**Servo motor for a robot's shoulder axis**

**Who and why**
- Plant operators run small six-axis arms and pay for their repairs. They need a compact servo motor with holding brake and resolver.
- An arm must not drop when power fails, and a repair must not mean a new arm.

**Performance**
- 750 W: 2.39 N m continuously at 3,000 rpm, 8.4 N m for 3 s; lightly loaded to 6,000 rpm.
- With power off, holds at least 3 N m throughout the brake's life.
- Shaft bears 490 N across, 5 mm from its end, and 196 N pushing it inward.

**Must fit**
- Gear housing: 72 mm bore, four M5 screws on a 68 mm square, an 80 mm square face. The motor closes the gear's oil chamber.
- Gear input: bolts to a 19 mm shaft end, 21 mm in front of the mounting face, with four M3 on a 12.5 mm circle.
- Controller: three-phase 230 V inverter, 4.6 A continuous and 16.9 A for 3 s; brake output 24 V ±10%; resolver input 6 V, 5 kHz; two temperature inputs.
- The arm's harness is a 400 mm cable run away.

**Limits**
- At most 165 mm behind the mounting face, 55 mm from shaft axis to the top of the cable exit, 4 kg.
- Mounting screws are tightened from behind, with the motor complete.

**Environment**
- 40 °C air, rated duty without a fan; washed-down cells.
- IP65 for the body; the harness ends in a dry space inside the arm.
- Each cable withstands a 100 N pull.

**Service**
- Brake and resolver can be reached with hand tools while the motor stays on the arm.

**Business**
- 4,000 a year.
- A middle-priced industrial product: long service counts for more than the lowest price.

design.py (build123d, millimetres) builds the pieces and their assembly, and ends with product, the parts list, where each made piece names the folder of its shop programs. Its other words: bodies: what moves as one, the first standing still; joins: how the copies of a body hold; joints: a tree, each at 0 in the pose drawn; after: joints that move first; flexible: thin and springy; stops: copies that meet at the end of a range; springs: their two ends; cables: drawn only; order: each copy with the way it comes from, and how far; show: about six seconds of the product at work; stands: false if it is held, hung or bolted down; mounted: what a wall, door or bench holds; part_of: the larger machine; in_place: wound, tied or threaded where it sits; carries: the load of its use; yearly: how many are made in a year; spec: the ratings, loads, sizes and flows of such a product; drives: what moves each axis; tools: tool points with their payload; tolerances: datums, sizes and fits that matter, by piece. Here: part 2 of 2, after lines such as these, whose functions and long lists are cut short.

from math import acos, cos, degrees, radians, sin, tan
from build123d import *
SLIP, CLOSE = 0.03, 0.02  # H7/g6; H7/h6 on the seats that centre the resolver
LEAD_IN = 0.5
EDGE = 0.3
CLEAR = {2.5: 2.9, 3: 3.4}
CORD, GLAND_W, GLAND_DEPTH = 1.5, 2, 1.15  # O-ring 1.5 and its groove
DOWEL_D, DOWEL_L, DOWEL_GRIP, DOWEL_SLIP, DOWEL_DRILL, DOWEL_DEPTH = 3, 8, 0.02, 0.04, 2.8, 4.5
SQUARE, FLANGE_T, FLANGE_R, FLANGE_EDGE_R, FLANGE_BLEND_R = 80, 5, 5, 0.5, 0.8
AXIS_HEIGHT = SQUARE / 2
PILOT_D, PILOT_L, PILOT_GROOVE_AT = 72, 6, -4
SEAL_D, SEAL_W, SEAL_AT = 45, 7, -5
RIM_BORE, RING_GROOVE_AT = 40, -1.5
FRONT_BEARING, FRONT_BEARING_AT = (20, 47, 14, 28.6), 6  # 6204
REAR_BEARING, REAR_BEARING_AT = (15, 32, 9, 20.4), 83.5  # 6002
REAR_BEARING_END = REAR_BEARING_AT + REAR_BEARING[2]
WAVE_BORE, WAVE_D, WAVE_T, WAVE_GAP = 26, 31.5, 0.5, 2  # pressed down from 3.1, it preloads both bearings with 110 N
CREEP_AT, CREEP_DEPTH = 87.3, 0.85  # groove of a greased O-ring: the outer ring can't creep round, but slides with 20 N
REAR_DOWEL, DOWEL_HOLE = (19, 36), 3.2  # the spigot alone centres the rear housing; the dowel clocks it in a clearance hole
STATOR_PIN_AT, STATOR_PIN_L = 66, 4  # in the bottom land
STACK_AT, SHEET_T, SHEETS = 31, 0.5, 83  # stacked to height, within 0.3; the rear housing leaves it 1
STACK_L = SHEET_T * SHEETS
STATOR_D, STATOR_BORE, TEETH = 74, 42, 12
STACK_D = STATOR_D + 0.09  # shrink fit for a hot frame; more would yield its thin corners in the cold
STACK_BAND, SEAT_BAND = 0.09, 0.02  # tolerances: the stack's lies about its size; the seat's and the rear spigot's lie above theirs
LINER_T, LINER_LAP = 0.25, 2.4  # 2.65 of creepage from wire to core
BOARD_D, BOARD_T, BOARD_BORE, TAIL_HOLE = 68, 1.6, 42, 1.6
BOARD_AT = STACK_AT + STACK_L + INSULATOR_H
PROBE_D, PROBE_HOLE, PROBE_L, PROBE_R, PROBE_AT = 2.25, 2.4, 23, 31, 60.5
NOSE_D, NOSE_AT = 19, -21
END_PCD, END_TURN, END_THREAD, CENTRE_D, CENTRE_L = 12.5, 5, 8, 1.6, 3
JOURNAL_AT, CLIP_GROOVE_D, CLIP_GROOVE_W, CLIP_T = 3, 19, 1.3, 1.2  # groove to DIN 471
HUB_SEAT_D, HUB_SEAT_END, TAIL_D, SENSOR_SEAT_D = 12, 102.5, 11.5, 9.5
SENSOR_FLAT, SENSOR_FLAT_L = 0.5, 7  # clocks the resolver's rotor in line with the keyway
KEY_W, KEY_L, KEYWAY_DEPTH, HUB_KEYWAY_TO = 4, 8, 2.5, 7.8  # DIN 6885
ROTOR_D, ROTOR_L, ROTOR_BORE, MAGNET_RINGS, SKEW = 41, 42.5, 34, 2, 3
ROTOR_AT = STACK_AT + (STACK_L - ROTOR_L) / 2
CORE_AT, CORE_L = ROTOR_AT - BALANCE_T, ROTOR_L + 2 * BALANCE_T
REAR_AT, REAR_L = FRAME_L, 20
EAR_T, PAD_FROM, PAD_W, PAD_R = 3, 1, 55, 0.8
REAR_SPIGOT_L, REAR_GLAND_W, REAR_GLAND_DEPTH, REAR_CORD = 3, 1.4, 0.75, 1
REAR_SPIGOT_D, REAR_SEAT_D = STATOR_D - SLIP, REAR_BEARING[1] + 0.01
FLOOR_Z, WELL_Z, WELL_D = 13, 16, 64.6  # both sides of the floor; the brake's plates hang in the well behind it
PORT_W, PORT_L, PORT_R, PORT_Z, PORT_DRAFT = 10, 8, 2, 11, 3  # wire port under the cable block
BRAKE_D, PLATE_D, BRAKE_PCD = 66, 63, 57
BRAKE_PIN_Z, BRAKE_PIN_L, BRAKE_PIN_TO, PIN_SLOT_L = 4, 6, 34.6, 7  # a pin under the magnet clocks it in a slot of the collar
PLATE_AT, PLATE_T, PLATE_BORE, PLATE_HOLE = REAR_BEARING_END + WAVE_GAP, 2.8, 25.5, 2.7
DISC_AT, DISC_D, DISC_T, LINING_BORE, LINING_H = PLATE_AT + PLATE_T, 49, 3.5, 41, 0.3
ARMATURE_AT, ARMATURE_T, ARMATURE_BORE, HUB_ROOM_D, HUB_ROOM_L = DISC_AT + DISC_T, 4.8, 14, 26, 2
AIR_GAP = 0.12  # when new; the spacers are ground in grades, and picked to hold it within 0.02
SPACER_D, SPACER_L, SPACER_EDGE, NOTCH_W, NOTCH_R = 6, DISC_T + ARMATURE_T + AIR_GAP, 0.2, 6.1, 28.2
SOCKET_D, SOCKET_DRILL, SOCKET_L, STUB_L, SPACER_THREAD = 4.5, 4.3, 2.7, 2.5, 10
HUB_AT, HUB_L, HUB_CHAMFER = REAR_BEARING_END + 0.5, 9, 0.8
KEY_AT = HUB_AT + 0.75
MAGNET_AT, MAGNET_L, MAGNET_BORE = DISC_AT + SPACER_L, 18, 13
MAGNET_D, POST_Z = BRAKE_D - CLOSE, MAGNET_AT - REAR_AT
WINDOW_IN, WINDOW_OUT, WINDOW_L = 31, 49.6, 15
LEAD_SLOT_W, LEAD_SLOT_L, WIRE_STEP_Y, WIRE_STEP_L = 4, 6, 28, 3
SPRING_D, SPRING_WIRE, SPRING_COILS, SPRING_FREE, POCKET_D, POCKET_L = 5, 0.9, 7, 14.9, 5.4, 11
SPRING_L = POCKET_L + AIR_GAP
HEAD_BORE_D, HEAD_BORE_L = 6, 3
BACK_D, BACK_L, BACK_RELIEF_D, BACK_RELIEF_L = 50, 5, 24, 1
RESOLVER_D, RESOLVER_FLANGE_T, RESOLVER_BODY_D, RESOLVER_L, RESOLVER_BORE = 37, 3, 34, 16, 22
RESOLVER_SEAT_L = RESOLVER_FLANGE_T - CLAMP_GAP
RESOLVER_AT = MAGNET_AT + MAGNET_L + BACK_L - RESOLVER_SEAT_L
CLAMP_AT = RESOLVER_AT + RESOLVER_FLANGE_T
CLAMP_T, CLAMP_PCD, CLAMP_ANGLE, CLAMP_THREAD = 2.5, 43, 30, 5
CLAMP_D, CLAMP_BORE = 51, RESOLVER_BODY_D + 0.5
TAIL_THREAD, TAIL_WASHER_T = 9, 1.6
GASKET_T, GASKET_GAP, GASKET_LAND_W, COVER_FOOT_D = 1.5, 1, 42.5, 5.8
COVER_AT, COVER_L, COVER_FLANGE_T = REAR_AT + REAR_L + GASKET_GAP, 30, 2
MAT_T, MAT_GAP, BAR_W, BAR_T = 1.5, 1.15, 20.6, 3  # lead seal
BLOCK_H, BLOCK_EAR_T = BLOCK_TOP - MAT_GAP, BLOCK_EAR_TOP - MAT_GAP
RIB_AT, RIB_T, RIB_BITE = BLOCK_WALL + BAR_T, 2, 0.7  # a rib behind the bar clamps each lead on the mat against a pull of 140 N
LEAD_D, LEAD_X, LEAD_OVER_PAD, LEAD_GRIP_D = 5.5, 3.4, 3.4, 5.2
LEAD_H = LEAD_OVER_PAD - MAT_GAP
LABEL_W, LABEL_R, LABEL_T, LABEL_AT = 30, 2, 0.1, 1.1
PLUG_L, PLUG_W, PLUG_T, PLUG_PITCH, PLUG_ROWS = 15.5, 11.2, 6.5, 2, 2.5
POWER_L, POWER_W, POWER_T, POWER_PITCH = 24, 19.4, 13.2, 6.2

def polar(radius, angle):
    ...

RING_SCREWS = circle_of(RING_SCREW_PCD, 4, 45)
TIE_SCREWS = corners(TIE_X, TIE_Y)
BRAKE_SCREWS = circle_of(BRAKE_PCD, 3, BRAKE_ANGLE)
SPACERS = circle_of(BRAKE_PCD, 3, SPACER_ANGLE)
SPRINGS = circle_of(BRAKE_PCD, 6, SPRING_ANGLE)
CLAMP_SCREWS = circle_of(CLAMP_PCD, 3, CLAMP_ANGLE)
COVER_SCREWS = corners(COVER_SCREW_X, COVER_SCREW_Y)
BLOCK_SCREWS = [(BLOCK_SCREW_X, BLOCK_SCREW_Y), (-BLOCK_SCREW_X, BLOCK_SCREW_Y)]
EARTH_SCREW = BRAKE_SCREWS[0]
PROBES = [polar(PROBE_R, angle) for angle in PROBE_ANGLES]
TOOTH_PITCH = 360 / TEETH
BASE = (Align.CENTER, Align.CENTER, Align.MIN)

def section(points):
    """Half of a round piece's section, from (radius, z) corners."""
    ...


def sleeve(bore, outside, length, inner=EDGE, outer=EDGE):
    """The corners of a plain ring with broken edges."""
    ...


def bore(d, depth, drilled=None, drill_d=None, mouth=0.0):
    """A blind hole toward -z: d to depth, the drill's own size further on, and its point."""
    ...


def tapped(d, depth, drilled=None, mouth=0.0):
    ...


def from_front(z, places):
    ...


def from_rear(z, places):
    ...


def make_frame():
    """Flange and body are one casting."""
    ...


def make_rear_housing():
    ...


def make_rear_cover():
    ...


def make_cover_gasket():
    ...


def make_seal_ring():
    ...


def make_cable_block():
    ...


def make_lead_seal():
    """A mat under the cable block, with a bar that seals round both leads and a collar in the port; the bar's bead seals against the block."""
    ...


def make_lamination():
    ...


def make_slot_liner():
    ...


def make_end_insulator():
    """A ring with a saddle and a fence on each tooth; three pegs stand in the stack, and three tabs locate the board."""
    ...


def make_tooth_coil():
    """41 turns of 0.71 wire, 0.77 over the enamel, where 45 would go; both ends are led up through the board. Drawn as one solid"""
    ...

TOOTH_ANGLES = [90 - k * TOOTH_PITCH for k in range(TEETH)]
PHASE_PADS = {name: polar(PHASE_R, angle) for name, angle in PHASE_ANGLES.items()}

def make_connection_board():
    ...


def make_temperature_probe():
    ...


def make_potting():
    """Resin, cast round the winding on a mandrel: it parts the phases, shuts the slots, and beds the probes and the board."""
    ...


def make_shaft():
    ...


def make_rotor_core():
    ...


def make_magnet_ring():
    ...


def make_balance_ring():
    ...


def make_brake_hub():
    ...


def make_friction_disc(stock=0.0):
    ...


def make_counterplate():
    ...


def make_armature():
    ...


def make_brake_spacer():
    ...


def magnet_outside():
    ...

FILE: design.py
def magnet_inside():
    """The resolver's seat, and a relief for its rotor."""
    seat, end = (RESOLVER_D + CLOSE) / 2, MAGNET_L + BACK_L
    floor = end - RESOLVER_SEAT_L
    return [(seat + EDGE, end), (seat, end - EDGE), (seat, floor), (BACK_RELIEF_D / 2, floor), (BACK_RELIEF_D / 2, floor - BACK_RELIEF_L),
            (MAGNET_BORE / 2, floor - BACK_RELIEF_L)]


def make_brake_magnet():
    end = MAGNET_L + BACK_L
    with BuildPart() as magnet:
        revolve(section([*magnet_outside(), (MAGNET_BORE / 2, 0), *magnet_inside()[::-1]]), Axis.Z)
        with BuildSketch():  # window for the coil
            Circle(WINDOW_OUT / 2)
            Circle(WINDOW_IN / 2, mode=Mode.SUBTRACT)
        extrude(amount=WINDOW_L, mode=Mode.SUBTRACT)
        with Locations((0, BRAKE_PCD / 2)):  # slot for the coil's wires
            Box(LEAD_SLOT_W, (BRAKE_D - WINDOW_OUT) / 2 + LEAD_SLOT_W, LEAD_SLOT_L, align=BASE, mode=Mode.SUBTRACT)
        with Locations(*SPRINGS):
            Cylinder(POCKET_D / 2, POCKET_L, align=BASE, mode=Mode.SUBTRACT)
        with Locations(*from_rear(MAGNET_L, BRAKE_SCREWS)):
            CounterBoreHole(CLEAR[3] / 2, HEAD_BORE_D / 2, HEAD_BORE_L)
        with Locations((0, WIRE_STEP_Y, MAGNET_L)):  # step for the resolver's wires
            Box(BRAKE_D, BRAKE_D, WIRE_STEP_L, align=(Align.CENTER, Align.MIN, Align.MAX), mode=Mode.SUBTRACT)
        for hole, places in ((bore(SOCKET_D, SOCKET_L, SOCKET_L + 0.5, SOCKET_DRILL, SPACER_EDGE), from_front(0, SPACERS)),
                             (tapped(2.5, SPACER_THREAD), from_front(0, SPACERS)),
                             (bore(DOWEL_D - DOWEL_GRIP, DOWEL_DEPTH), [Location((0, -MAGNET_D / 2, BRAKE_PIN_Z), (90, 0, 0))]),
                             (tapped(2.5, CLAMP_THREAD), from_rear(end, CLAMP_SCREWS))):
            with Locations(*places):
                add(hole, mode=Mode.SUBTRACT)
    return magnet.part


def make_brake_coil():
    with BuildPart() as coil:
        revolve(section(sleeve(WINDOW_IN + 0.2, WINDOW_OUT - 0.2, WINDOW_L - 0.5, 0.6, 0.6)), Axis.Z)
    return coil.part


def make_brake_spring():
    """The room that the coil spring takes when fitted."""
    with BuildPart() as spring:
        Cylinder(SPRING_D / 2, SPRING_L, align=BASE)
        Hole(SPRING_D / 2 - SPRING_WIRE)
    return spring.part


def make_pressure_plate():
    with BuildPart() as plate:
        with BuildSketch():
            Circle(CLAMP_D / 2)
            Circle(CLAMP_BORE / 2, mode=Mode.SUBTRACT)
            with Locations(*CLAMP_SCREWS):
                Circle(CLEAR[2.5] / 2, mode=Mode.SUBTRACT)
        extrude(amount=CLAMP_T)
    return plate.part


# ---------------------------------------------------------------- bought parts
def make_resolver_stator():
    out, body, hole = RESOLVER_D / 2, RESOLVER_BODY_D / 2, RESOLVER_BORE / 2
    with BuildPart() as stator:
        revolve(section([(hole, 0), (out - LEAD_IN, 0), (out, LEAD_IN), (out, RESOLVER_FLANGE_T), (body, RESOLVER_FLANGE_T), (body, RESOLVER_L - 1),
                         (body - 1, RESOLVER_L), (hole + 1, RESOLVER_L), (hole, RESOLVER_L - 1)]), Axis.Z)
        with Locations((0, body, RESOLVER_L - 2)):  # flat with the six terminals
            Box(RESOLVER_D, 4, 4, mode=Mode.SUBTRACT)
    return stator.part


def make_resolver_rotor():
    hole, out = SENSOR_SEAT_D / 2, RESOLVER_BORE / 2 - 0.4
    with BuildPart() as rotor:
        revolve(section([(hole, 0), (out - 1, 0), (out, 1), (out, 5), (out - 1.5, 5), (out - 1.5, 7), (out, 7), (out, RESOLVER_L - 2),
                         (out - 2, RESOLVER_L), (hole, RESOLVER_L)]), Axis.Z)
        with Locations((hole - SENSOR_FLAT + CLOSE, 0, RESOLVER_L)):  # flat in the bore
            Box(SENSOR_FLAT, SENSOR_SEAT_D, SENSOR_FLAT_L, align=(Align.MIN, Align.CENTER, Align.MAX))
    return rotor.part


def make_shaft_seal():
    """Rubber-covered lip seal in a size made for this motor, its open side toward the gear oil."""
    lip, out = NOSE_D / 2, SEAL_D / 2 + 0.1
    with BuildPart() as seal:
        revolve(section([(out, 0.3), (out - 0.3, 0), (out - 1.6, 0), (out - 2.2, 4), (out - 3.2, 5), (lip + 4.8, 5), (lip + 3.7, 4.2), (lip + 3.5, 2.6),
                         (lip + 2.9, 2.2), (lip + 0.6, 2.2), (lip - 0.15, 3), (lip + 1.1, 5), (lip, 6), (lip + 1.2, 6.3), (lip + 1.5, SEAL_W),
                         (out - 0.7, SEAL_W), (out, SEAL_W - 0.7)]), Axis.Z)
    return seal.part


def make_inner_ring(size):
    with BuildPart() as ring:
        Cylinder(size[3] / 2, size[2], align=BASE)
        Hole(size[0] / 2)
    return ring.part


def make_outer_ring(size):
    with BuildPart() as ring:
        Cylinder(size[1] / 2, size[2], align=BASE)
        chamfer(ring.edges().filter_by(GeomType.CIRCLE), EDGE)
        Hole(size[3] / 2 + 0.3)
    return ring.part


def make_wave_washer():
    """Three waves, drawn 0.1 into the bearing and the counterplate that it presses apart."""
    rise = (WAVE_GAP + 0.2 - WAVE_T) / 2
    with BuildPart() as washer:
        with BuildLine(mode=Mode.PRIVATE):
            rims = [Spline(*[(*polar(d / 2, a), rise * (1 + cos(radians(3 * a)))) for a in range(0, 360, 15)], periodic=True).edge() for d in (WAVE_BORE, WAVE_D)]
        add(Solid.extrude(Face.make_surface_from_curves(*rims), (0, 0, WAVE_T)))
    return washer.part


def make_circlip():
    with BuildPart() as clip:
        with BuildSketch():
            with Locations((0, -0.5)):
                Circle(CLIP_GROOVE_D / 2 + 2.1)
            with Locations((0, CLIP_GROOVE_D / 2 + 1.8)):
                RectangleRounded(10, 4.4, 1.5)
            Circle(CLIP_GROOVE_D / 2, mode=Mode.SUBTRACT)
            Rectangle(2, CLIP_GROOVE_D, align=(Align.CENTER, Align.MIN), mode=Mode.SUBTRACT)
            with Locations((3, CLIP_GROOVE_D / 2 + 2), (-3, CLIP_GROOVE_D / 2 + 2)):
                Circle(1, mode=Mode.SUBTRACT)
        extrude(amount=CLIP_T)
    return clip.part


def make_key():
    with BuildPart() as key:
        with BuildSketch(Plane.YZ):
            SlotOverall(KEY_L, KEY_W, rotation=90)
        extrude(amount=KEY_W)
    return key.part


def make_o_ring(inside, cord):
    """inside: as stretched in its groove."""
    with BuildPart() as ring:
        Torus((inside + cord) / 2, cord / 2)
    return ring.part


def make_dowel(length):
    with BuildPart() as dowel:
        Cylinder(DOWEL_D / 2, length, align=BASE)
        chamfer(dowel.edges().filter_by(GeomType.CIRCLE), EDGE)
    return dowel.part


def make_washer(inside, outside, thickness):
    with BuildPart() as washer:
        Cylinder(outside / 2, thickness, align=BASE)
        Hole(inside / 2)
    return washer.part


def make_cap_screw(d, length):
    head, key = {2.5: (4.5, 2), 3: (5.5, 2.5)}[d]
    with BuildPart() as screw:
        revolve(section([(0, -length), (0.38 * d, -length), (d / 2, 0.12 * d - length), (d / 2, 0), (head / 2, 0), (head / 2, 0.9 * d), (0.45 * head, d), (0, d)]), Axis.Z)
        with BuildSketch(Plane.XY.offset(d)):
            RegularPolygon(key / 2, 6, major_radius=False)
        extrude(amount=-0.55 * d, mode=Mode.SUBTRACT)
    return screw.part


def make_button_screw(d, length):
    head, height, key = {2.5: (4.7, 1.4, 1.5), 3: (5.7, 1.65, 2), 4: (7.6, 2.2, 2.5)}[d]
    with BuildPart() as screw:
        revolve(section([(0, -length), (0.38 * d, -length), (d / 2, 0.12 * d - length), (d / 2, 0), (head / 2, 0), (head / 2, 0.15 * height),
                         (0.45 * head, 0.4 * height), (0.2 * head, height), (0, height)]), Axis.Z)
        with BuildSketch(Plane.XY.offset(height)):
            RegularPolygon(key / 2, 6, major_radius=False)
        extrude(amount=-0.7 * height, mode=Mode.SUBTRACT)
    return screw.part


def make_ring_screw(length):
    with BuildPart() as screw:
        revolve(section([(0, -length), (1.2, -length), (1.5, 0.3 - length), (1.5, -1.86), (3.36, 0), (0, 0)]), Axis.Z)
        with BuildSketch():
            RegularPolygon(1, 6, major_radius=False)
        extrude(amount=-1.3, mode=Mode.SUBTRACT)
    return screw.part


LUG_T, LUG_L, SERRATED_T = 0.8, 9, 0.4


def make_earth_lug():
    with BuildPart() as lug:
        with BuildSketch():
            Circle(3)
            Rectangle(LUG_L, 3, align=(Align.MIN, Align.CENTER))
            Circle(1.6, mode=Mode.SUBTRACT)
        extrude(amount=LUG_T)
        with Locations(Location((LUG_L - 2, 0, 1.5), (0, 90, 0))):  # crimp barrel
            Cylinder(1.4, 4)
    return lug.part


def make_warning_label():
    with BuildPart() as label:
        with BuildSketch() as triangle:
            Triangle(a=LABEL_W, b=LABEL_W, c=LABEL_W, align=(Align.CENTER, Align.MIN))
            fillet(triangle.vertices(), LABEL_R)
        extrude(amount=LABEL_T)
    return label.part


def make_plug(length, width, thickness, pitch, rows, ways):
    """A two-row plug along x; the wires enter at x = 0, and two ribs key it in its socket."""
    with BuildPart() as plug:
        Box(length, thickness, width, align=(Align.MIN, Align.CENTER, Align.CENTER))
        fillet(plug.edges().filter_by(Axis.X), 0.5)
        with Locations((0, 0, width / 2), (0, 0, -width / 2)):
            Box(length / 2, thickness - 2, 1.8, align=(Align.MIN, Align.CENTER, Align.CENTER))
        with BuildSketch(Plane.YZ.offset(length)):  # contact cavities
            with GridLocations(rows, pitch, 2, ways // 2):
                Rectangle(0.65 * pitch, 0.65 * pitch)
        extrude(amount=-length / 2, mode=Mode.SUBTRACT)
    return plug.part


# ---------------------------------------------------------------- places
MOTOR = Plane(origin=(0, 0, AXIS_HEIGHT), x_dir=(-1, 0, 0), z_dir=(0, 1, 0)).location
SIGNAL_PLUG_PLACE = Location((-45.4, 235, 6.8)) * Rot(0, 12, 0) * Rot(0, 0, 174)
POWER_PLUG_PLACE = Location((2, 176, POWER_T / 2)) * Rot(0, 0, 180) * Rot(90, 0, 0)
BLOCK_PLACE = Location((0, REAR_AT, SQUARE + MAT_GAP))


def at(station, place=(0, 0), turn=0):
    return MOTOR * Location((*place, station), (0, 0, turn))


def facing_front(station, place=(0, 0), turn=0):
    return at(station, place, turn) * Rot(0, 180, 0)


def on_rotor(station):
    return at(station, turn=-END_TURN)


LUG_PLACE = facing_front(REAR_AT + FLOOR_Z - SERRATED_T, EARTH_SCREW, -145)

if __name__ == "__main__":
    lamination, insulator, liner, coil = make_lamination(), make_end_insulator(), make_slot_liner(), make_tooth_coil()
    magnet_ring, balance_ring, spacer, spring = make_magnet_ring(), make_balance_ring(), make_brake_spacer(), make_brake_spring()
    probe = make_temperature_probe()
    m3x8, m3x10, m3x20, m25x6, ring_screw = make_cap_screw(3, 8), make_cap_screw(3, 10), make_cap_screw(3, 20), make_cap_screw(2.5, 6), make_ring_screw(16)
    cover_screw, plate_screw = make_button_screw(3, 8), make_button_screw(2.5, 20)
    assembly = Compound(children=[
        at(0) * make_frame(),  # Frame-1
        at(REAR_AT - DOWEL_L / 2, REAR_DOWEL) * make_dowel(DOWEL_L),  # Dowel-1
        Location((0, STATOR_PIN_AT, 0)) * make_dowel(STATOR_PIN_L),  # Stator pin-1
        at(-PILOT_L) * make_seal_ring(),  # Seal ring-1
        at(SEAL_AT) * make_shaft_seal(),  # Shaft seal-1
        at(RING_GROOVE_AT + GLAND_W / 2) * make_o_ring(48.3, CORD),  # Ring O-ring-1
        at(PILOT_GROOVE_AT + GLAND_W / 2) * make_o_ring(69.4, CORD),  # Pilot O-ring-1
        *[facing_front(-PILOT_L, p) * ring_screw for p in RING_SCREWS],  # Ring screw
        *[at(STACK_AT + k * SHEET_T) * lamination for k in range(SHEETS)],  # Lamination
        facing_front(STACK_AT) * insulator,  # End insulator-1
        at(STACK_AT + STACK_L) * insulator,  # End insulator-2
        *[at(STACK_AT - LINER_LAP, turn=a + TOOTH_PITCH / 2) * liner for a in TOOTH_ANGLES],  # Slot liner
        *[at(STACK_AT + STACK_L / 2, turn=a) * coil for a in TOOTH_ANGLES],  # Tooth coil
        at(BOARD_AT) * make_connection_board(),  # Connection board-1
        *[at(PROBE_AT, p) * probe for p in PROBES],  # Temperature probe
        at(STACK_AT) * make_potting(),  # Potting-1
        on_rotor(0) * make_shaft(),  # Shaft-1
        on_rotor(CORE_AT) * make_rotor_core(),  # Rotor core-1
        *[on_rotor(ROTOR_AT + k * ROTOR_L / MAGNET_RINGS) * Rot(0, 0, k * SKEW) * magnet_ring for k in range(MAGNET_RINGS)],  # Magnet ring
        *[on_rotor(z) * balance_ring for z in (CORE_AT, ROTOR_AT + ROTOR_L)],  # Balance ring
        on_rotor(FRONT_BEARING_AT) * make_inner_ring(FRONT_BEARING),  # Front bearing inner ring-1
        at(FRONT_BEARING_AT) * make_outer_ring(FRONT_BEARING),  # Front bearing outer ring-1
        on_rotor(FRONT_BEARING_AT - CLIP_T) * make_circlip(),  # Circlip-1
        on_rotor(REAR_BEARING_AT) * make_inner_ring(REAR_BEARING),  # Rear bearing inner ring-1
        at(REAR_BEARING_AT) * make_outer_ring(REAR_BEARING),  # Rear bearing outer ring-1
        at(REAR_BEARING_END - 0.1) * make_wave_washer(),  # Wave washer-1
        at(CREEP_AT + REAR_GLAND_W / 2) * make_o_ring(REAR_SEAT_D + 2 * (CREEP_DEPTH - REAR_CORD), REAR_CORD),  # Creep O-ring-1
        at(REAR_AT) * make_rear_housing(),  # Rear housing-1
        at(REAR_AT - REAR_GLAND_W / 2) * make_o_ring(72.2, REAR_CORD),  # Housing O-ring-1
        *[at(REAR_AT + EAR_T, p) * m3x10 for p in TIE_SCREWS],  # Tie screw
        LUG_PLACE * Pos(0, 0, -SERRATED_T) * make_washer(3.2, 6, SERRATED_T),  # Earth washer-1
        LUG_PLACE * make_earth_lug(),  # Earth lug-1
        LUG_PLACE * Pos(0, 0, LUG_T) * make_button_screw(3, 6),  # Earth screw-1
        on_rotor(KEY_AT + KEY_L / 2) * Pos(HUB_SEAT_D / 2 - KEYWAY_DEPTH, 0) * make_key(),  # Key-1
        on_rotor(HUB_AT) * make_brake_hub(),  # Brake hub-1
        at(PLATE_AT) * make_counterplate(),  # Counterplate-1
        on_rotor(DISC_AT) * make_friction_disc(),  # Friction disc-1
        at(ARMATURE_AT) * make_armature(),  # Armature-1
        *[at(DISC_AT, p) * spacer for p in SPACERS],  # Brake spacer
        *[facing_front(PLATE_AT, p) * plate_screw for p in SPACERS],  # Plate screw
        at(MAGNET_AT) * make_brake_magnet(),  # Brake magnet-1
        Location((0, MAGNET_AT + BRAKE_PIN_Z, AXIS_HEIGHT - BRAKE_PIN_TO)) * make_dowel(BRAKE_PIN_L),  # Brake pin-1
        at(MAGNET_AT + 0.5) * make_brake_coil(),  # Brake coil-1
        *[at(MAGNET_AT - AIR_GAP, p) * spring for p in SPRINGS],  # Brake spring
        *[at(MAGNET_AT + MAGNET_L - HEAD_BORE_L, p) * m3x20 for p in BRAKE_SCREWS],  # Brake screw
        at(RESOLVER_AT) * make_resolver_stator(),  # Resolver stator-1
        on_rotor(RESOLVER_AT) * make_resolver_rotor(),  # Resolver rotor-1
        on_rotor(RESOLVER_AT + RESOLVER_L) * make_washer(4.3, 12, TAIL_WASHER_T),  # Resolver washer-1
        on_rotor(RESOLVER_AT + RESOLVER_L + TAIL_WASHER_T) * make_button_screw(4, 8),  # Resolver screw-1
        at(CLAMP_AT) * make_pressure_plate(),  # Pressure plate-1
        *[at(CLAMP_AT + CLAMP_T, p) * m25x6 for p in CLAMP_SCREWS],  # Pressure screw
        at(COVER_AT - (GASKET_GAP + GASKET_T) / 2) * make_cover_gasket(),  # Cover gasket-1
        at(COVER_AT) * make_rear_cover(),  # Rear cover-1
        *[at(COVER_AT + COVER_FLANGE_T, p) * cover_screw for p in COVER_SCREWS],  # Cover screw
        BLOCK_PLACE * Pos(0, 0, -(MAT_GAP + MAT_T) / 2) * make_lead_seal(),  # Lead seal-1
        BLOCK_PLACE * make_cable_block(),  # Cable block-1
        *[BLOCK_PLACE * Pos(*p, BLOCK_EAR_T) * m3x8 for p in BLOCK_SCREWS],  # Block screw
        Location((0, LABEL_AT, SQUARE)) * make_warning_label(),  # Warning label-1
        SIGNAL_PLUG_PLACE * make_plug(PLUG_L, PLUG_W, PLUG_T, PLUG_PITCH, PLUG_ROWS, 10),  # Signal plug-1
        POWER_PLUG_PLACE * make_plug(POWER_L, POWER_W, POWER_T, POWER_PITCH, POWER_PITCH, 6),  # Power plug-1
    ])


# ---------------------------------------------------------------- wiring
def spot(x, y, station):
    """A point of the motor's own frame."""
    return at(station, (x, y)).position


def cable(d, finish, points, start=None, end=None, held=()):
    """A cable through points; at each it heads from the one before to the one after, unless held gives the headings that follow the start."""
    points = [Vector(p) for p in points]
    ways = [(points[min(k + 1, len(points) - 1)] - p).normalized() + (p - points[max(k - 1, 0)]).normalized() for k, p in enumerate(points[1:-1], 1)]
    ways = [Vector(start or points[1] - points[0]), *map(Vector, held), *ways[len(held):], Vector(end or points[-1] - points[-2])]
    return {"d": d, "finish": finish, "through": [["stator", [round(v, 2) for v in p], [round(v, 3) for v in w.normalized()]] for p, w in zip(points, ways)]}


FORWARD, BACK, DOWN = (0, -1, 0), (0, 1, 0), (0, 0, -1)
LEAD_Y, SLEEVE_END = SQUARE / 2 + MAT_GAP + LEAD_H, REAR_AT + RIB_AT + RIB_T + 1
PORT_AT = REAR_AT + PORT_Z
LANE_Y = 34  # between brake and cover
SIGNAL_WAY = [(-3.5, 46.5, 85), (-3, 23, 87), (1, -5.5, 88), (5.5, -20, 83.5), (13, -33, 75), (22.5, -38.5, 62.5), (33, -37, 46.5), (45.5, -29, 28.5),
              (58, -14, 13.5), (70, 4, 7), (81.5, 23, 5), (99.5, 49.5, 4), (109.5, 75, 4.5), (113.5, 97, 6.5), (108.5, 119.5, 8.5), (95, 142, 9.5),
              (74, 166, 8.5), (55, 185, 5.5), (36.5, 198.5, 3.5), (10, 212, 3), (-10, 220, 3), (-25, 225, 3)]
POWER_WAY = [(5, 50.5, 84), (6, 27.5, 84.5), (6, 5, 84.5), (7.5, -11, 80), (11.5, -23.5, 71), (19, -31.5, 57.5), (30, -32, 40), (44, -26, 22.5),
             (58, -14, 8), (73.5, 0, 3.5), (87.5, 21.5, 3), (104, 48, 3), (115.5, 76.5, 3), (117.5, 103.5, 3), (109, 132, 3), (95, 155, 3),
             (74, 170, 3), (55, 174, 4), (39, 175.5, 4.5), (18, 176, 4.5)]


def lead(x, way):
    return cable(LEAD_D, "black plastic", [spot(x, LEAD_Y, SLEEVE_END), spot(x, LEAD_Y, REAR_AT - 2), *way], FORWARD)


def to_front(d, colour, lead_x, lead_y, port_x, bend, way, end, heading=FORWARD):
    """A wire bends down through the port into the room behind the board; way: (x, y, how far behind the port's middle)."""
    points = [spot(lead_x, lead_y, SLEEVE_END), spot(port_x, lead_y - bend, SLEEVE_END + bend), *[spot(x, y, PORT_AT + z) for x, y, z in way], end]
    return cable(d, colour, points, BACK, heading, [DOWN])


def to_rear(d, lead_x, lead_y, x, colour, rest, end):
    """A wire drops through the port and runs back in the duct."""
    points = [spot(lead_x, lead_y, SLEEVE_END), spot(0.7 * x, 37, PORT_AT + 1.6), spot(0.8 * x, LANE_Y - 0.8, PORT_AT + 5.4), spot(x, LANE_Y, MAGNET_AT - 3), *rest]
    return cable(d, colour, points, BACK, end, [DOWN, BACK, BACK])


def to_plug(d, start, place, y, z, colour):
    return cable(d, colour, [start, (place * Pos(0, y, z)).position], place.x_axis.direction, place.x_axis.direction)


RESOLVER_WIRES = ["red plastic", "#d0405a plastic", "black plastic", "yellow plastic", "blue plastic", "white plastic"]
PROBE_WIRES = ["#d0405a plastic", "white plastic"]
POWER_WIRES = ["red plastic", "white plastic", "black plastic", "green plastic", "yellow plastic", "yellow plastic"]

# Rails, all from the robot's controller, which also holds the stop circuit (it cuts inverter and brake output):
#   inverter 3 x 230 V, fused and current-limited, 4.6 A rated, 16.9 A for 3 s -> power plug 1-3 -> power lead, AWG 20 ETFE -> board pads U, V, W -> 12 tooth coils in star
#   protective earth -> power plug 4 -> power lead, AWG 20 ETFE -> earth lug on the rear housing -> bare faces to frame and cover
#   brake output 24 V, 0.42 A -> power plug 5, 6 -> power lead, 0.25 mm2 -> brake coil
#   resolver converter 6 V, 5 kHz, 50 mA, with sine and cosine inputs -> signal plug 1-6 -> signal lead -> resolver stator
#   two temperature inputs 1 mA -> signal plug 7-10 -> signal lead -> two PT1000 probes
# Each sleeve's end is lined with adhesive and shrunk solid on its wires, where seal and rib grip it; the lining is left out
cables = [
    lead(LEAD_X, SIGNAL_WAY), lead(-LEAD_X, POWER_WAY),
    cable(7.5, "black plastic", POWER_WAY[-3:]),  # shrink sleeve
    *[to_front(1.3, colour, x - LEAD_X, LEAD_Y + y, port_x, 4.2, [way], spot(*PHASE_PADS[phase], BOARD_AT + BOARD_T))
      for phase, colour, (x, y), port_x, way in zip("UVW", POWER_WIRES, ((0.5, 0.3), (1.4, -0.7), (-0.3, -0.8)), (-0.4, 1, -1.7), ((-1.4, 29.5, 0), (3.2, 29, 0), (-4.5, 27.5, -0.3)))],
    to_front(1.3, POWER_WIRES[3], -1 - LEAD_X, LEAD_Y + 0.2, -3, 4.2, [(-3.2, 35, 0.5), (-6.5, 30.3, 0.8)], (LUG_PLACE * Pos(LUG_L, 0, 1.5)).position, -LUG_PLACE.x_axis.direction),
    *[to_rear(1, -LEAD_X + x, LEAD_Y + 1.4, x, POWER_WIRES[4], [spot(x, LANE_Y - 0.1, MAGNET_AT), spot(x, BRAKE_D / 2 - 3, MAGNET_AT + 3.8), spot(x, WINDOW_OUT / 2 - 0.1, MAGNET_AT + 4)], DOWN)
      for x in (-0.7, 0.7)],
    *[to_rear(0.9, LEAD_X + (k % 3 - 1), LEAD_Y + k // 3, x, colour,
              [spot(x, LANE_Y, MAGNET_AT + MAGNET_L - 8), spot(x, LANE_Y - 0.2, MAGNET_AT + MAGNET_L - WIRE_STEP_L), spot(x, 31.2, MAGNET_AT + MAGNET_L + 0.3),
               spot(x, 28, MAGNET_AT + MAGNET_L + 4.5), spot(x, 25.5, RESOLVER_AT + 9), spot(x, RESOLVER_BODY_D / 2 - 2, RESOLVER_AT + RESOLVER_L - 2)], DOWN)
      for k, (x, colour) in enumerate(zip((-4.5, -2.2, 3.4, -3.4, 2.2, 4.5), RESOLVER_WIRES))],
    *[to_front(0.8, colour, LEAD_X + side + x, LEAD_Y - 1.2, 1.6 + side + x, 2.8, [(a + x, b - x, c) for a, b, c in way], spot(probe[0] + x, probe[1], PROBE_AT + PROBE_L))
      for probe, side, way in zip(PROBES, (0.9, -0.9), ([(5, 31.5, -0.8), (17, 24.5, 0.3)], [(-1, 32.5, -1.2), (-5.5, 30.4, -1.3)]))
      for x, colour in zip((-0.45, 0.45), PROBE_WIRES)],
    *[to_plug(0.9, Vector(SIGNAL_WAY[-1]) + (0, y * 0.6, (2 - k % 5) * 0.9), SIGNAL_PLUG_PLACE, -y, (2 - k % 5) * PLUG_PITCH, colour)
      for k, colour in enumerate(RESOLVER_WIRES + 2 * PROBE_WIRES) for y in [PLUG_ROWS * (k // 5 - 0.5)]],
    *[to_plug(1.3 if k < 4 else 1, Vector(POWER_WAY[-1]) + (0, (k % 3 - 1) * 1.4, (k // 3 - 0.5) * 1.4), POWER_PLUG_PLACE, (k // 3 - 0.5) * POWER_PITCH, (k % 3 - 1) * POWER_PITCH, colour)
      for k, colour in enumerate(POWER_WIRES)],
]


def copies(name, count):
    return [f"{name}-{k + 1}" for k in range(count)]


def put(names, way, travel):
    return {"put": [names] if isinstance(names, str) else names, "from": way, "travel": travel}


def thread(d, pitch, start, end):
    return {"male": False, "d": d, "pitch": pitch, "from": start, "to": end}


UP = (0, 0, 1)
AXIS = [0, 0, AXIS_HEIGHT]
LAMINATIONS, COILS, LINERS = copies("Lamination", SHEETS), copies("Tooth coil", TEETH), copies("Slot liner", TEETH)
RESOLVER = "frameless resolver size 15, 6 V 5 kHz, ratio 0.5"

product = {
    "name": "Robot axis servo motor, 750 W, with brake and resolver",
    "yearly": 4000,
    "pieces": {
        "Frame": {"folder": "frame", "material": "aluminium A380", "finish": "#2d2d30 paint"},
        "Rear housing": {"folder": "rear_housing", "material": "aluminium A380", "finish": "#353538 paint"},
        "Rear cover": {"folder": "rear_cover", "material": "aluminium A380", "finish": "#55585b paint"},
        "Seal ring": {"folder": "seal_ring", "material": "stainless steel 303", "finish": "stainless steel"},
        "Cover gasket": {"folder": "cover_gasket", "material": "foam", "finish": "black rubber"},  # closed-cell silicone sponge
        "Cable block": {"folder": "cable_block", "material": "PBT-GF30 V0", "finish": "black plastic"},
        "Lead seal": {"folder": "lead_seal", "material": "rubber FKM", "finish": "black rubber"},
        "Lamination": {"folder": "lamination", "material": "electrical steel M400-50A", "finish": "steel"},
        "End insulator": {"folder": "end_insulator", "material": "PPS-GF40", "finish": "#e6dcc0 plastic"},  # for the class F winding; flame retardant (V0) by nature
        "Connection board": {"folder": "connection_board", "material": "FR4", "finish": "green plastic"},
        "Shaft": {"folder": "shaft", "material": "alloy steel 42CrMo4", "finish": "steel"},
        "Rotor core": {"folder": "rotor_core", "material": "free-cutting steel 11SMnPb30", "finish": "steel"},
        "Balance ring": {"folder": "balance_ring", "material": "brass C360", "finish": "brass"},
        "Brake hub": {"folder": "brake_hub", "material": "steel C45", "finish": "steel"},
        "Friction disc": {"folder": "friction_disc", "material": "bakelite", "finish": "#5a4630 plastic"},
        "Counterplate": {"folder": "counterplate", "material": "steel C45", "finish": "steel"},
        "Armature": {"folder": "armature", "material": "mild steel S235", "finish": "steel"},
        "Brake spacer": {"folder": "brake_spacer", "material": "stainless steel 303", "finish": "stainless steel"},
        "Brake magnet": {"folder": "brake_magnet", "material": "free-cutting steel 11SMnPb30", "finish": "zinc steel"},
        "Brake spring": {"folder": "brake_spring", "material": "spring steel", "finish": "steel"},  # oil-tempered SiCr wire, which keeps its force in the hot brake
        "Pressure plate": {"folder": "pressure_plate", "material": "galvanised steel DX51D", "finish": "zinc steel"},
        "Tooth coil": {"bought": "enamelled copper winding wire 0.71 class F, 41 turns on each tooth", "material": "copper", "finish": "copper", "grams": 17.7},  # needle-wound by the maker
        "Potting": {"bought": "filled epoxy potting resin, class H, 1 W/m K", "material": "bakelite", "finish": "#3a3a3a plastic", "grams": 46},
        "Slot liner": {"bought": "creased slot liner, aramid paper 0.25", "material": "card", "finish": "#f0ead6 plastic", "flexible": True, "grams": 0.3},
        "Temperature probe": {"bought": "PT1000 slot temperature sensor in a double sleeve, reinforced insulation", "finish": "white plastic", "grams": 0.2},
        "Magnet ring": {"bought": "sintered NdFeB ring magnet N42SH, 41 x 34 x 21.25, radially oriented, for 10 poles", "material": "neodymium", "finish": "#26262a paint", "grams": 66},
        "Brake coil": {"bought": "potted brake coil 24 V 10 W", "material": "copper", "finish": "copper", "grams": 90},
        "Resolver stator": {"bought": RESOLVER, "material": "steel", "finish": "steel", "grams": 62},
        "Resolver rotor": {"bought": RESOLVER, "material": "steel", "finish": "copper", "grams": 28},
        # Both bearings are ordered for heat: C3, FKM seals on both sides, polyurea grease with ester oil for 160 C
        "Front bearing inner ring": {"bought": "BEARING 6204"},
        "Front bearing outer ring": {"bought": "BEARING 6204"},
        "Rear bearing inner ring": {"bought": "BEARING 6002"},
        "Rear bearing outer ring": {"bought": "BEARING 6002"},
        "Shaft seal": {"bought": "radial shaft seal 19 x 45 x 7, FKM", "material": "rubber FKM", "finish": "#3a2420 plastic", "grams": 12},
        "Wave washer": {"bought": "bearing preload wave washer 26 x 31.5 x 0.5, 3 waves, 3.1 high when free, 110 N at 2", "material": "spring steel", "finish": "blackened steel", "flexible": True, "grams": 1},
        "Circlip": {"bought": "circlip DIN 471 20 x 1.2", "material": "spring steel", "finish": "blackened steel", "flexible": True, "grams": 1.3},
        "Key": {"bought": "parallel key DIN 6885 A 4 x 4 x 8", "material": "steel C45", "finish": "steel", "grams": 0.9},
        "Ring O-ring": {"bought": "ORING 48x1.5", "material": "rubber FKM"},
        "Pilot O-ring": {"bought": "ORING 69x1.5", "material": "rubber FKM"},
        "Housing O-ring": {"bought": "ORING 72x1", "material": "rubber FKM"},
        "Creep O-ring": {"bought": "ORING 32x1", "material": "rubber FKM"},
        "Dowel": {"bought": "ISO2338 3x8"},
        "Stator pin": {"bought": "ISO2338 3x4"},
        "Brake pin": {"bought": "ISO2338 3x6"},
        "Ring screw": {"bought": "ISO10642 M3x16", "finish": "blackened steel"},
        "Tie screw": {"bought": "ISO4762 M3x10", "finish": "blackened steel"},
        "Earth screw": {"bought": "ISO7380 M3x6"},
        "Brake screw": {"bought": "ISO4762 M3x20"},
        "Plate screw": {"bought": "ISO7380 M2.5x20"},
        "Pressure screw": {"bought": "ISO4762 M2.5x6"},
        "Resolver screw": {"bought": "ISO7380 M4x8"},
        "Resolver washer": {"bought": "heavy washer DIN 7349 for M4", "material": "steel", "finish": "zinc steel", "grams": 1.2},
        "Cover screw": {"bought": "ISO7380 M3x8", "finish": "blackened steel"},
        "Block screw": {"bought": "ISO4762 M3x8", "finish": "blackened steel"},
        "Earth washer": {"bought": "serrated lock washer DIN 6798 A 3.2", "material": "spring steel", "finish": "zinc steel", "grams": 0.06},
        "Earth lug": {"bought": "crimp ring terminal M3 for earth, 0.5 to 1 mm2", "material": "copper", "finish": "tin", "grams": 0.4},
        "Warning label": {"bought": "self-adhesive warning triangle 30 mm, polyester film", "material": "PET", "finish": "#d6c63c plastic", "flexible": True, "grams": 0.05},
        "Signal plug": {"bought": "10-way crimp plug, 2 mm pitch, keyed, 50 V 3 A", "material": "PBT-GF30 V0", "finish": "black plastic", "grams": 2},
        "Power plug": {"bought": "6-way crimp plug, 6.2 mm pitch, keyed, 600 V 20 A", "material": "PBT-GF30 V0", "finish": "black plastic", "grams": 7},
    },
    "tolerances": {
        "Lamination": {"features": [{"at": [STACK_D / 2, 0, SHEET_T / 2], "size": [-STACK_BAND / 2, STACK_BAND / 2]}]},
        "Frame": {"features": [{"at": [STATOR_D / 2, 0, STACK_AT + STACK_L / 2], "size": [0, SEAT_BAND]}]},
        "Rear housing": {"features": [{"at": [REAR_SPIGOT_D / 2, 0, -(REAR_SPIGOT_L + REAR_GLAND_W) / 2], "size": [0, SEAT_BAND]}]},
    },
    "bodies": {
        "stator": ["Frame-1"],
        "rotor": ["Shaft-1", "Rotor core-1", *copies("Magnet ring", MAGNET_RINGS), *copies("Balance ring", 2), "Front bearing inner ring-1", "Rear bearing inner ring-1",
                  "Circlip-1", "Key-1", "Brake hub-1", "Friction disc-1", "Resolver rotor-1", "Resolver washer-1", "Resolver screw-1"],
        "armature": ["Armature-1"],
    },
    # Screws are tightened to 1.1 N m; cover screws to 0.8, ring screws to 0.7, plate and block screws to 0.5, pressure screws to 0.25, the resolver screw to 1.5.
    # The earth screw has a lock washer, and all others have thread locker, which is not listed as a join
    "joins": [
        *[[a, b, "glue"] for a, b in zip(LAMINATIONS, LAMINATIONS[1:])],  # bonding varnish
        *[[sheet, "Frame-1", "press"] for sheet in LAMINATIONS],  # the frame is shrunk on at 160 C, with retaining compound
        *[[coil, "Connection board-1", "solder"] for coil in COILS],
        *[[held, "Potting-1", "glue"] for held in [*COILS, *copies("Temperature probe", 2), *copies("End insulator", 2), "Connection board-1"]],
        ["Dowel-1", "Frame-1", "press"], ["Stator pin-1", "Frame-1", "press"], ["Brake pin-1", "Brake magnet-1", "press"],
        ["Front bearing outer ring-1", "Frame-1", "press"],  # it slides into the warmed frame
        ["Shaft seal-1", "Seal ring-1", "press"],
        ["Pilot O-ring-1", "Frame-1", "press"],  # stretched into its groove
        ["Rotor core-1", "Shaft-1", "press"],  # shrunk on
        *[[ring, "Rotor core-1", "glue"] for ring in copies("Magnet ring", MAGNET_RINGS)],  # heat-curing silicone, in a fixture that centres the rings
        *[[ring, "Rotor core-1", "glue"] for ring in copies("Balance ring", 2)],
        ["Front bearing inner ring-1", "Shaft-1", "press"], ["Rear bearing inner ring-1", "Shaft-1", "press"],
        ["Creep O-ring-1", "Rear bearing outer ring-1", "press"],  # only squeezed: the outer ring can't creep round but still floats along the axis
        ["Circlip-1", "Shaft-1", "snap"],
        ["Brake hub-1", "Shaft-1", "press"],
        ["Brake coil-1", "Brake magnet-1", "glue"],
        *[[spacer, "Brake magnet-1", "press"] for spacer in copies("Brake spacer", 3)],
        ["Warning label-1", "Frame-1", "glue"],
    ],
    "joints": [
        {"name": "brake", "type": "slide", "on": "stator", "moves": "armature", "at": [0, ARMATURE_AT, AXIS_HEIGHT], "axis": BACK, "range": [0, AIR_GAP]},
        {"name": "shaft", "type": "hinge", "on": "stator", "moves": "rotor", "at": AXIS, "axis": FORWARD, "after": {"brake": AIR_GAP}},
    ],
    "stops": [
        {"joint": "brake", "at": 0, "between": ["Armature-1", "Friction disc-1"]},
        {"joint": "brake", "at": AIR_GAP, "between": ["Armature-1", "Brake magnet-1"]},
    ],
    "springs": [{"copy": name, "from": ["armature", spot(*p, MAGNET_AT - AIR_GAP)], "to": ["stator", spot(*p, MAGNET_AT + POCKET_L)]}
                for name, p in zip(copies("Brake spring", 6), SPRINGS)],
    # 0.622 N m/A and 0.84 ohm a phase, both cold: with the magnets at 125 C, 2.5 N m at 4.6 A and 8.5 at 16.9 A.
    # The speed is the rated 3,000 rpm; lightly loaded it runs to 6,000, where the back voltage is 226 V.
    # The brake's six springs press with 312 N and hold 4.9 N m, or 3.5 when the lining is glazed. Hot at 21.6 V, its coil pulls
    # with 590 N across the new gap, and lifts until wear has opened that to 0.26.
    "drives": [{"joint": "shaft", "by": ["Tooth coil-1", "Magnet ring-1"], "rated": 2.39, "peak": 8.4, "speed": 18000, "brake": True}],
    "tools": [{"on": "Shaft-1", "at": [0, NOSE_AT, AXIS_HEIGHT], "payload_kg": 50}],
    "carries": [{"on": ["Shaft-1"], "newtons": 490}],
    "cables": cables,
    # The wires are led through duct and port as their pieces go in, then sleeved, drawn through the lead seal and crimped into the plugs
    "order": [
        put("Frame-1", UP, 0),
        put("Stator pin-1", DOWN, 10), put("Dowel-1", BACK, 10),
        {"group": "winding", "steps": [
            put(LAMINATIONS[0], UP, 0), *[put(sheet, BACK, 5) for sheet in LAMINATIONS[1:]],
            put(LINERS, BACK, 50), put("End insulator-1", FORWARD, 10), put("End insulator-2", BACK, 10),
            {"put": COILS, "in_place": "wound"},
            put("Connection board-1", BACK, 10), put(copies("Temperature probe", 2), BACK, 30),
            {"put": ["Potting-1"], "in_place": "poured"}]},
        put("@winding", BACK, 60),
        # The rings are glued on unmagnetised, then magnetised with their skew in a fixture that holds the shaft by its keyway
        {"group": "rotor", "steps": [
            put("Shaft-1", UP, 0), put("Rotor core-1", BACK, 120), put("Balance ring-1", FORWARD, 60),
            *[put(ring, BACK, 115) for ring in copies("Magnet ring", MAGNET_RINGS)], put("Balance ring-2", BACK, 75),
            put(["Front bearing inner ring-1", "Front bearing outer ring-1"], FORWARD, 50), put("Circlip-1", FORWARD, 35),
            put(["Rear bearing inner ring-1", "Rear bearing outer ring-1"], BACK, 65), put("Key-1", on_rotor(0).x_axis.direction, 20)]},
        put("@rotor", FORWARD, 150),
        {"group": "nose", "steps": [put("Seal ring-1", UP, 0), put("Shaft seal-1", FORWARD, 12), put("Ring O-ring-1", BACK, 12)]},
        put("@nose", FORWARD, 35),
        put(copies("Ring screw", 4), FORWARD, 30),
        put("Pilot O-ring-1", FORWARD, 12),
        {"group": "end shield", "steps": [put("Rear housing-1", UP, 0), put("Housing O-ring-1", FORWARD, 10), put("Earth washer-1", FORWARD, 25),
                                          put("Earth lug-1", FORWARD, 25), put("Earth screw-1", FORWARD, 30),
                                          put("Creep O-ring-1", FORWARD, 20)]},
        put("@end shield", BACK, 75),
        put(copies("Tie screw", 4), BACK, 45),
        put("Wave washer-1", BACK, 55), put("Brake hub-1", BACK, 55),
        # The brake is stacked on its magnet, poles up; its gap and torque are tried before it goes in
        {"group": "brake", "steps": [
            put("Brake magnet-1", UP, 0), put("Brake pin-1", DOWN, 10), put("Brake coil-1", FORWARD, 20), put(copies("Brake spacer", 3), FORWARD, 10),
            put(copies("Brake spring", 6), FORWARD, 20), put("Armature-1", FORWARD, 15), put("Friction disc-1", FORWARD, 10),
            put("Counterplate-1", FORWARD, 10), put(copies("Plate screw", 3), FORWARD, 25)]},
        put("@brake", BACK, 55),
        put(copies("Brake screw", 3), BACK, 45),
        {"group": "resolver", "steps": [put(["Resolver stator-1", "Resolver rotor-1"], UP, 0), put("Pressure plate-1", BACK, 20)]},
        put("@resolver", BACK, 25),
        put("Resolver washer-1", BACK, 10), put("Resolver screw-1", BACK, 15),
        # Phasing: with the brake lifted, direct current from U to V and W locks the rotor; the resolver's stator is turned to zero, and then clamped
        put(copies("Pressure screw", 3), BACK, 25),
        put("Cover gasket-1", BACK, 55), put("Rear cover-1", BACK, 55), put(copies("Cover screw", 4), BACK, 20),
        put("Lead seal-1", UP, 15), put("Cable block-1", UP, 15), put(copies("Block screw", 2), UP, 20),
        put("Warning label-1", UP, 10), put("Signal plug-1", UP, 20), put("Power plug-1", UP, 20),
    ],
    "show": [
        {"move": {"brake": AIR_GAP}, "seconds": 0.5},
        {"move": {"shaft": 900}, "seconds": 2.5},
        {"move": {"shaft": 0}, "seconds": 2.5},
        {"move": {"brake": 0}, "seconds": 0.5},
    ],
    "stands": False,
    "mounted": ["Frame-1"],
    "part_of": "six-axis robot arm",
    "spec": {
        "grams": 3600,
        "volts": 230, "watts": 750, "ip": 65,  # from the controller's inverter, not the mains; the plugs are not sealed
        "loads": [{"on": "Shaft-1", "newtons": 490, "way": DOWN, "at": [0, NOSE_AT + 5, AXIS_HEIGHT]},
                  {"on": "Shaft-1", "newtons": 196, "way": BACK, "at": [0, NOSE_AT, AXIS_HEIGHT]},
                  {"joint": "shaft", "newton_metres": 8.4}],
    },
}
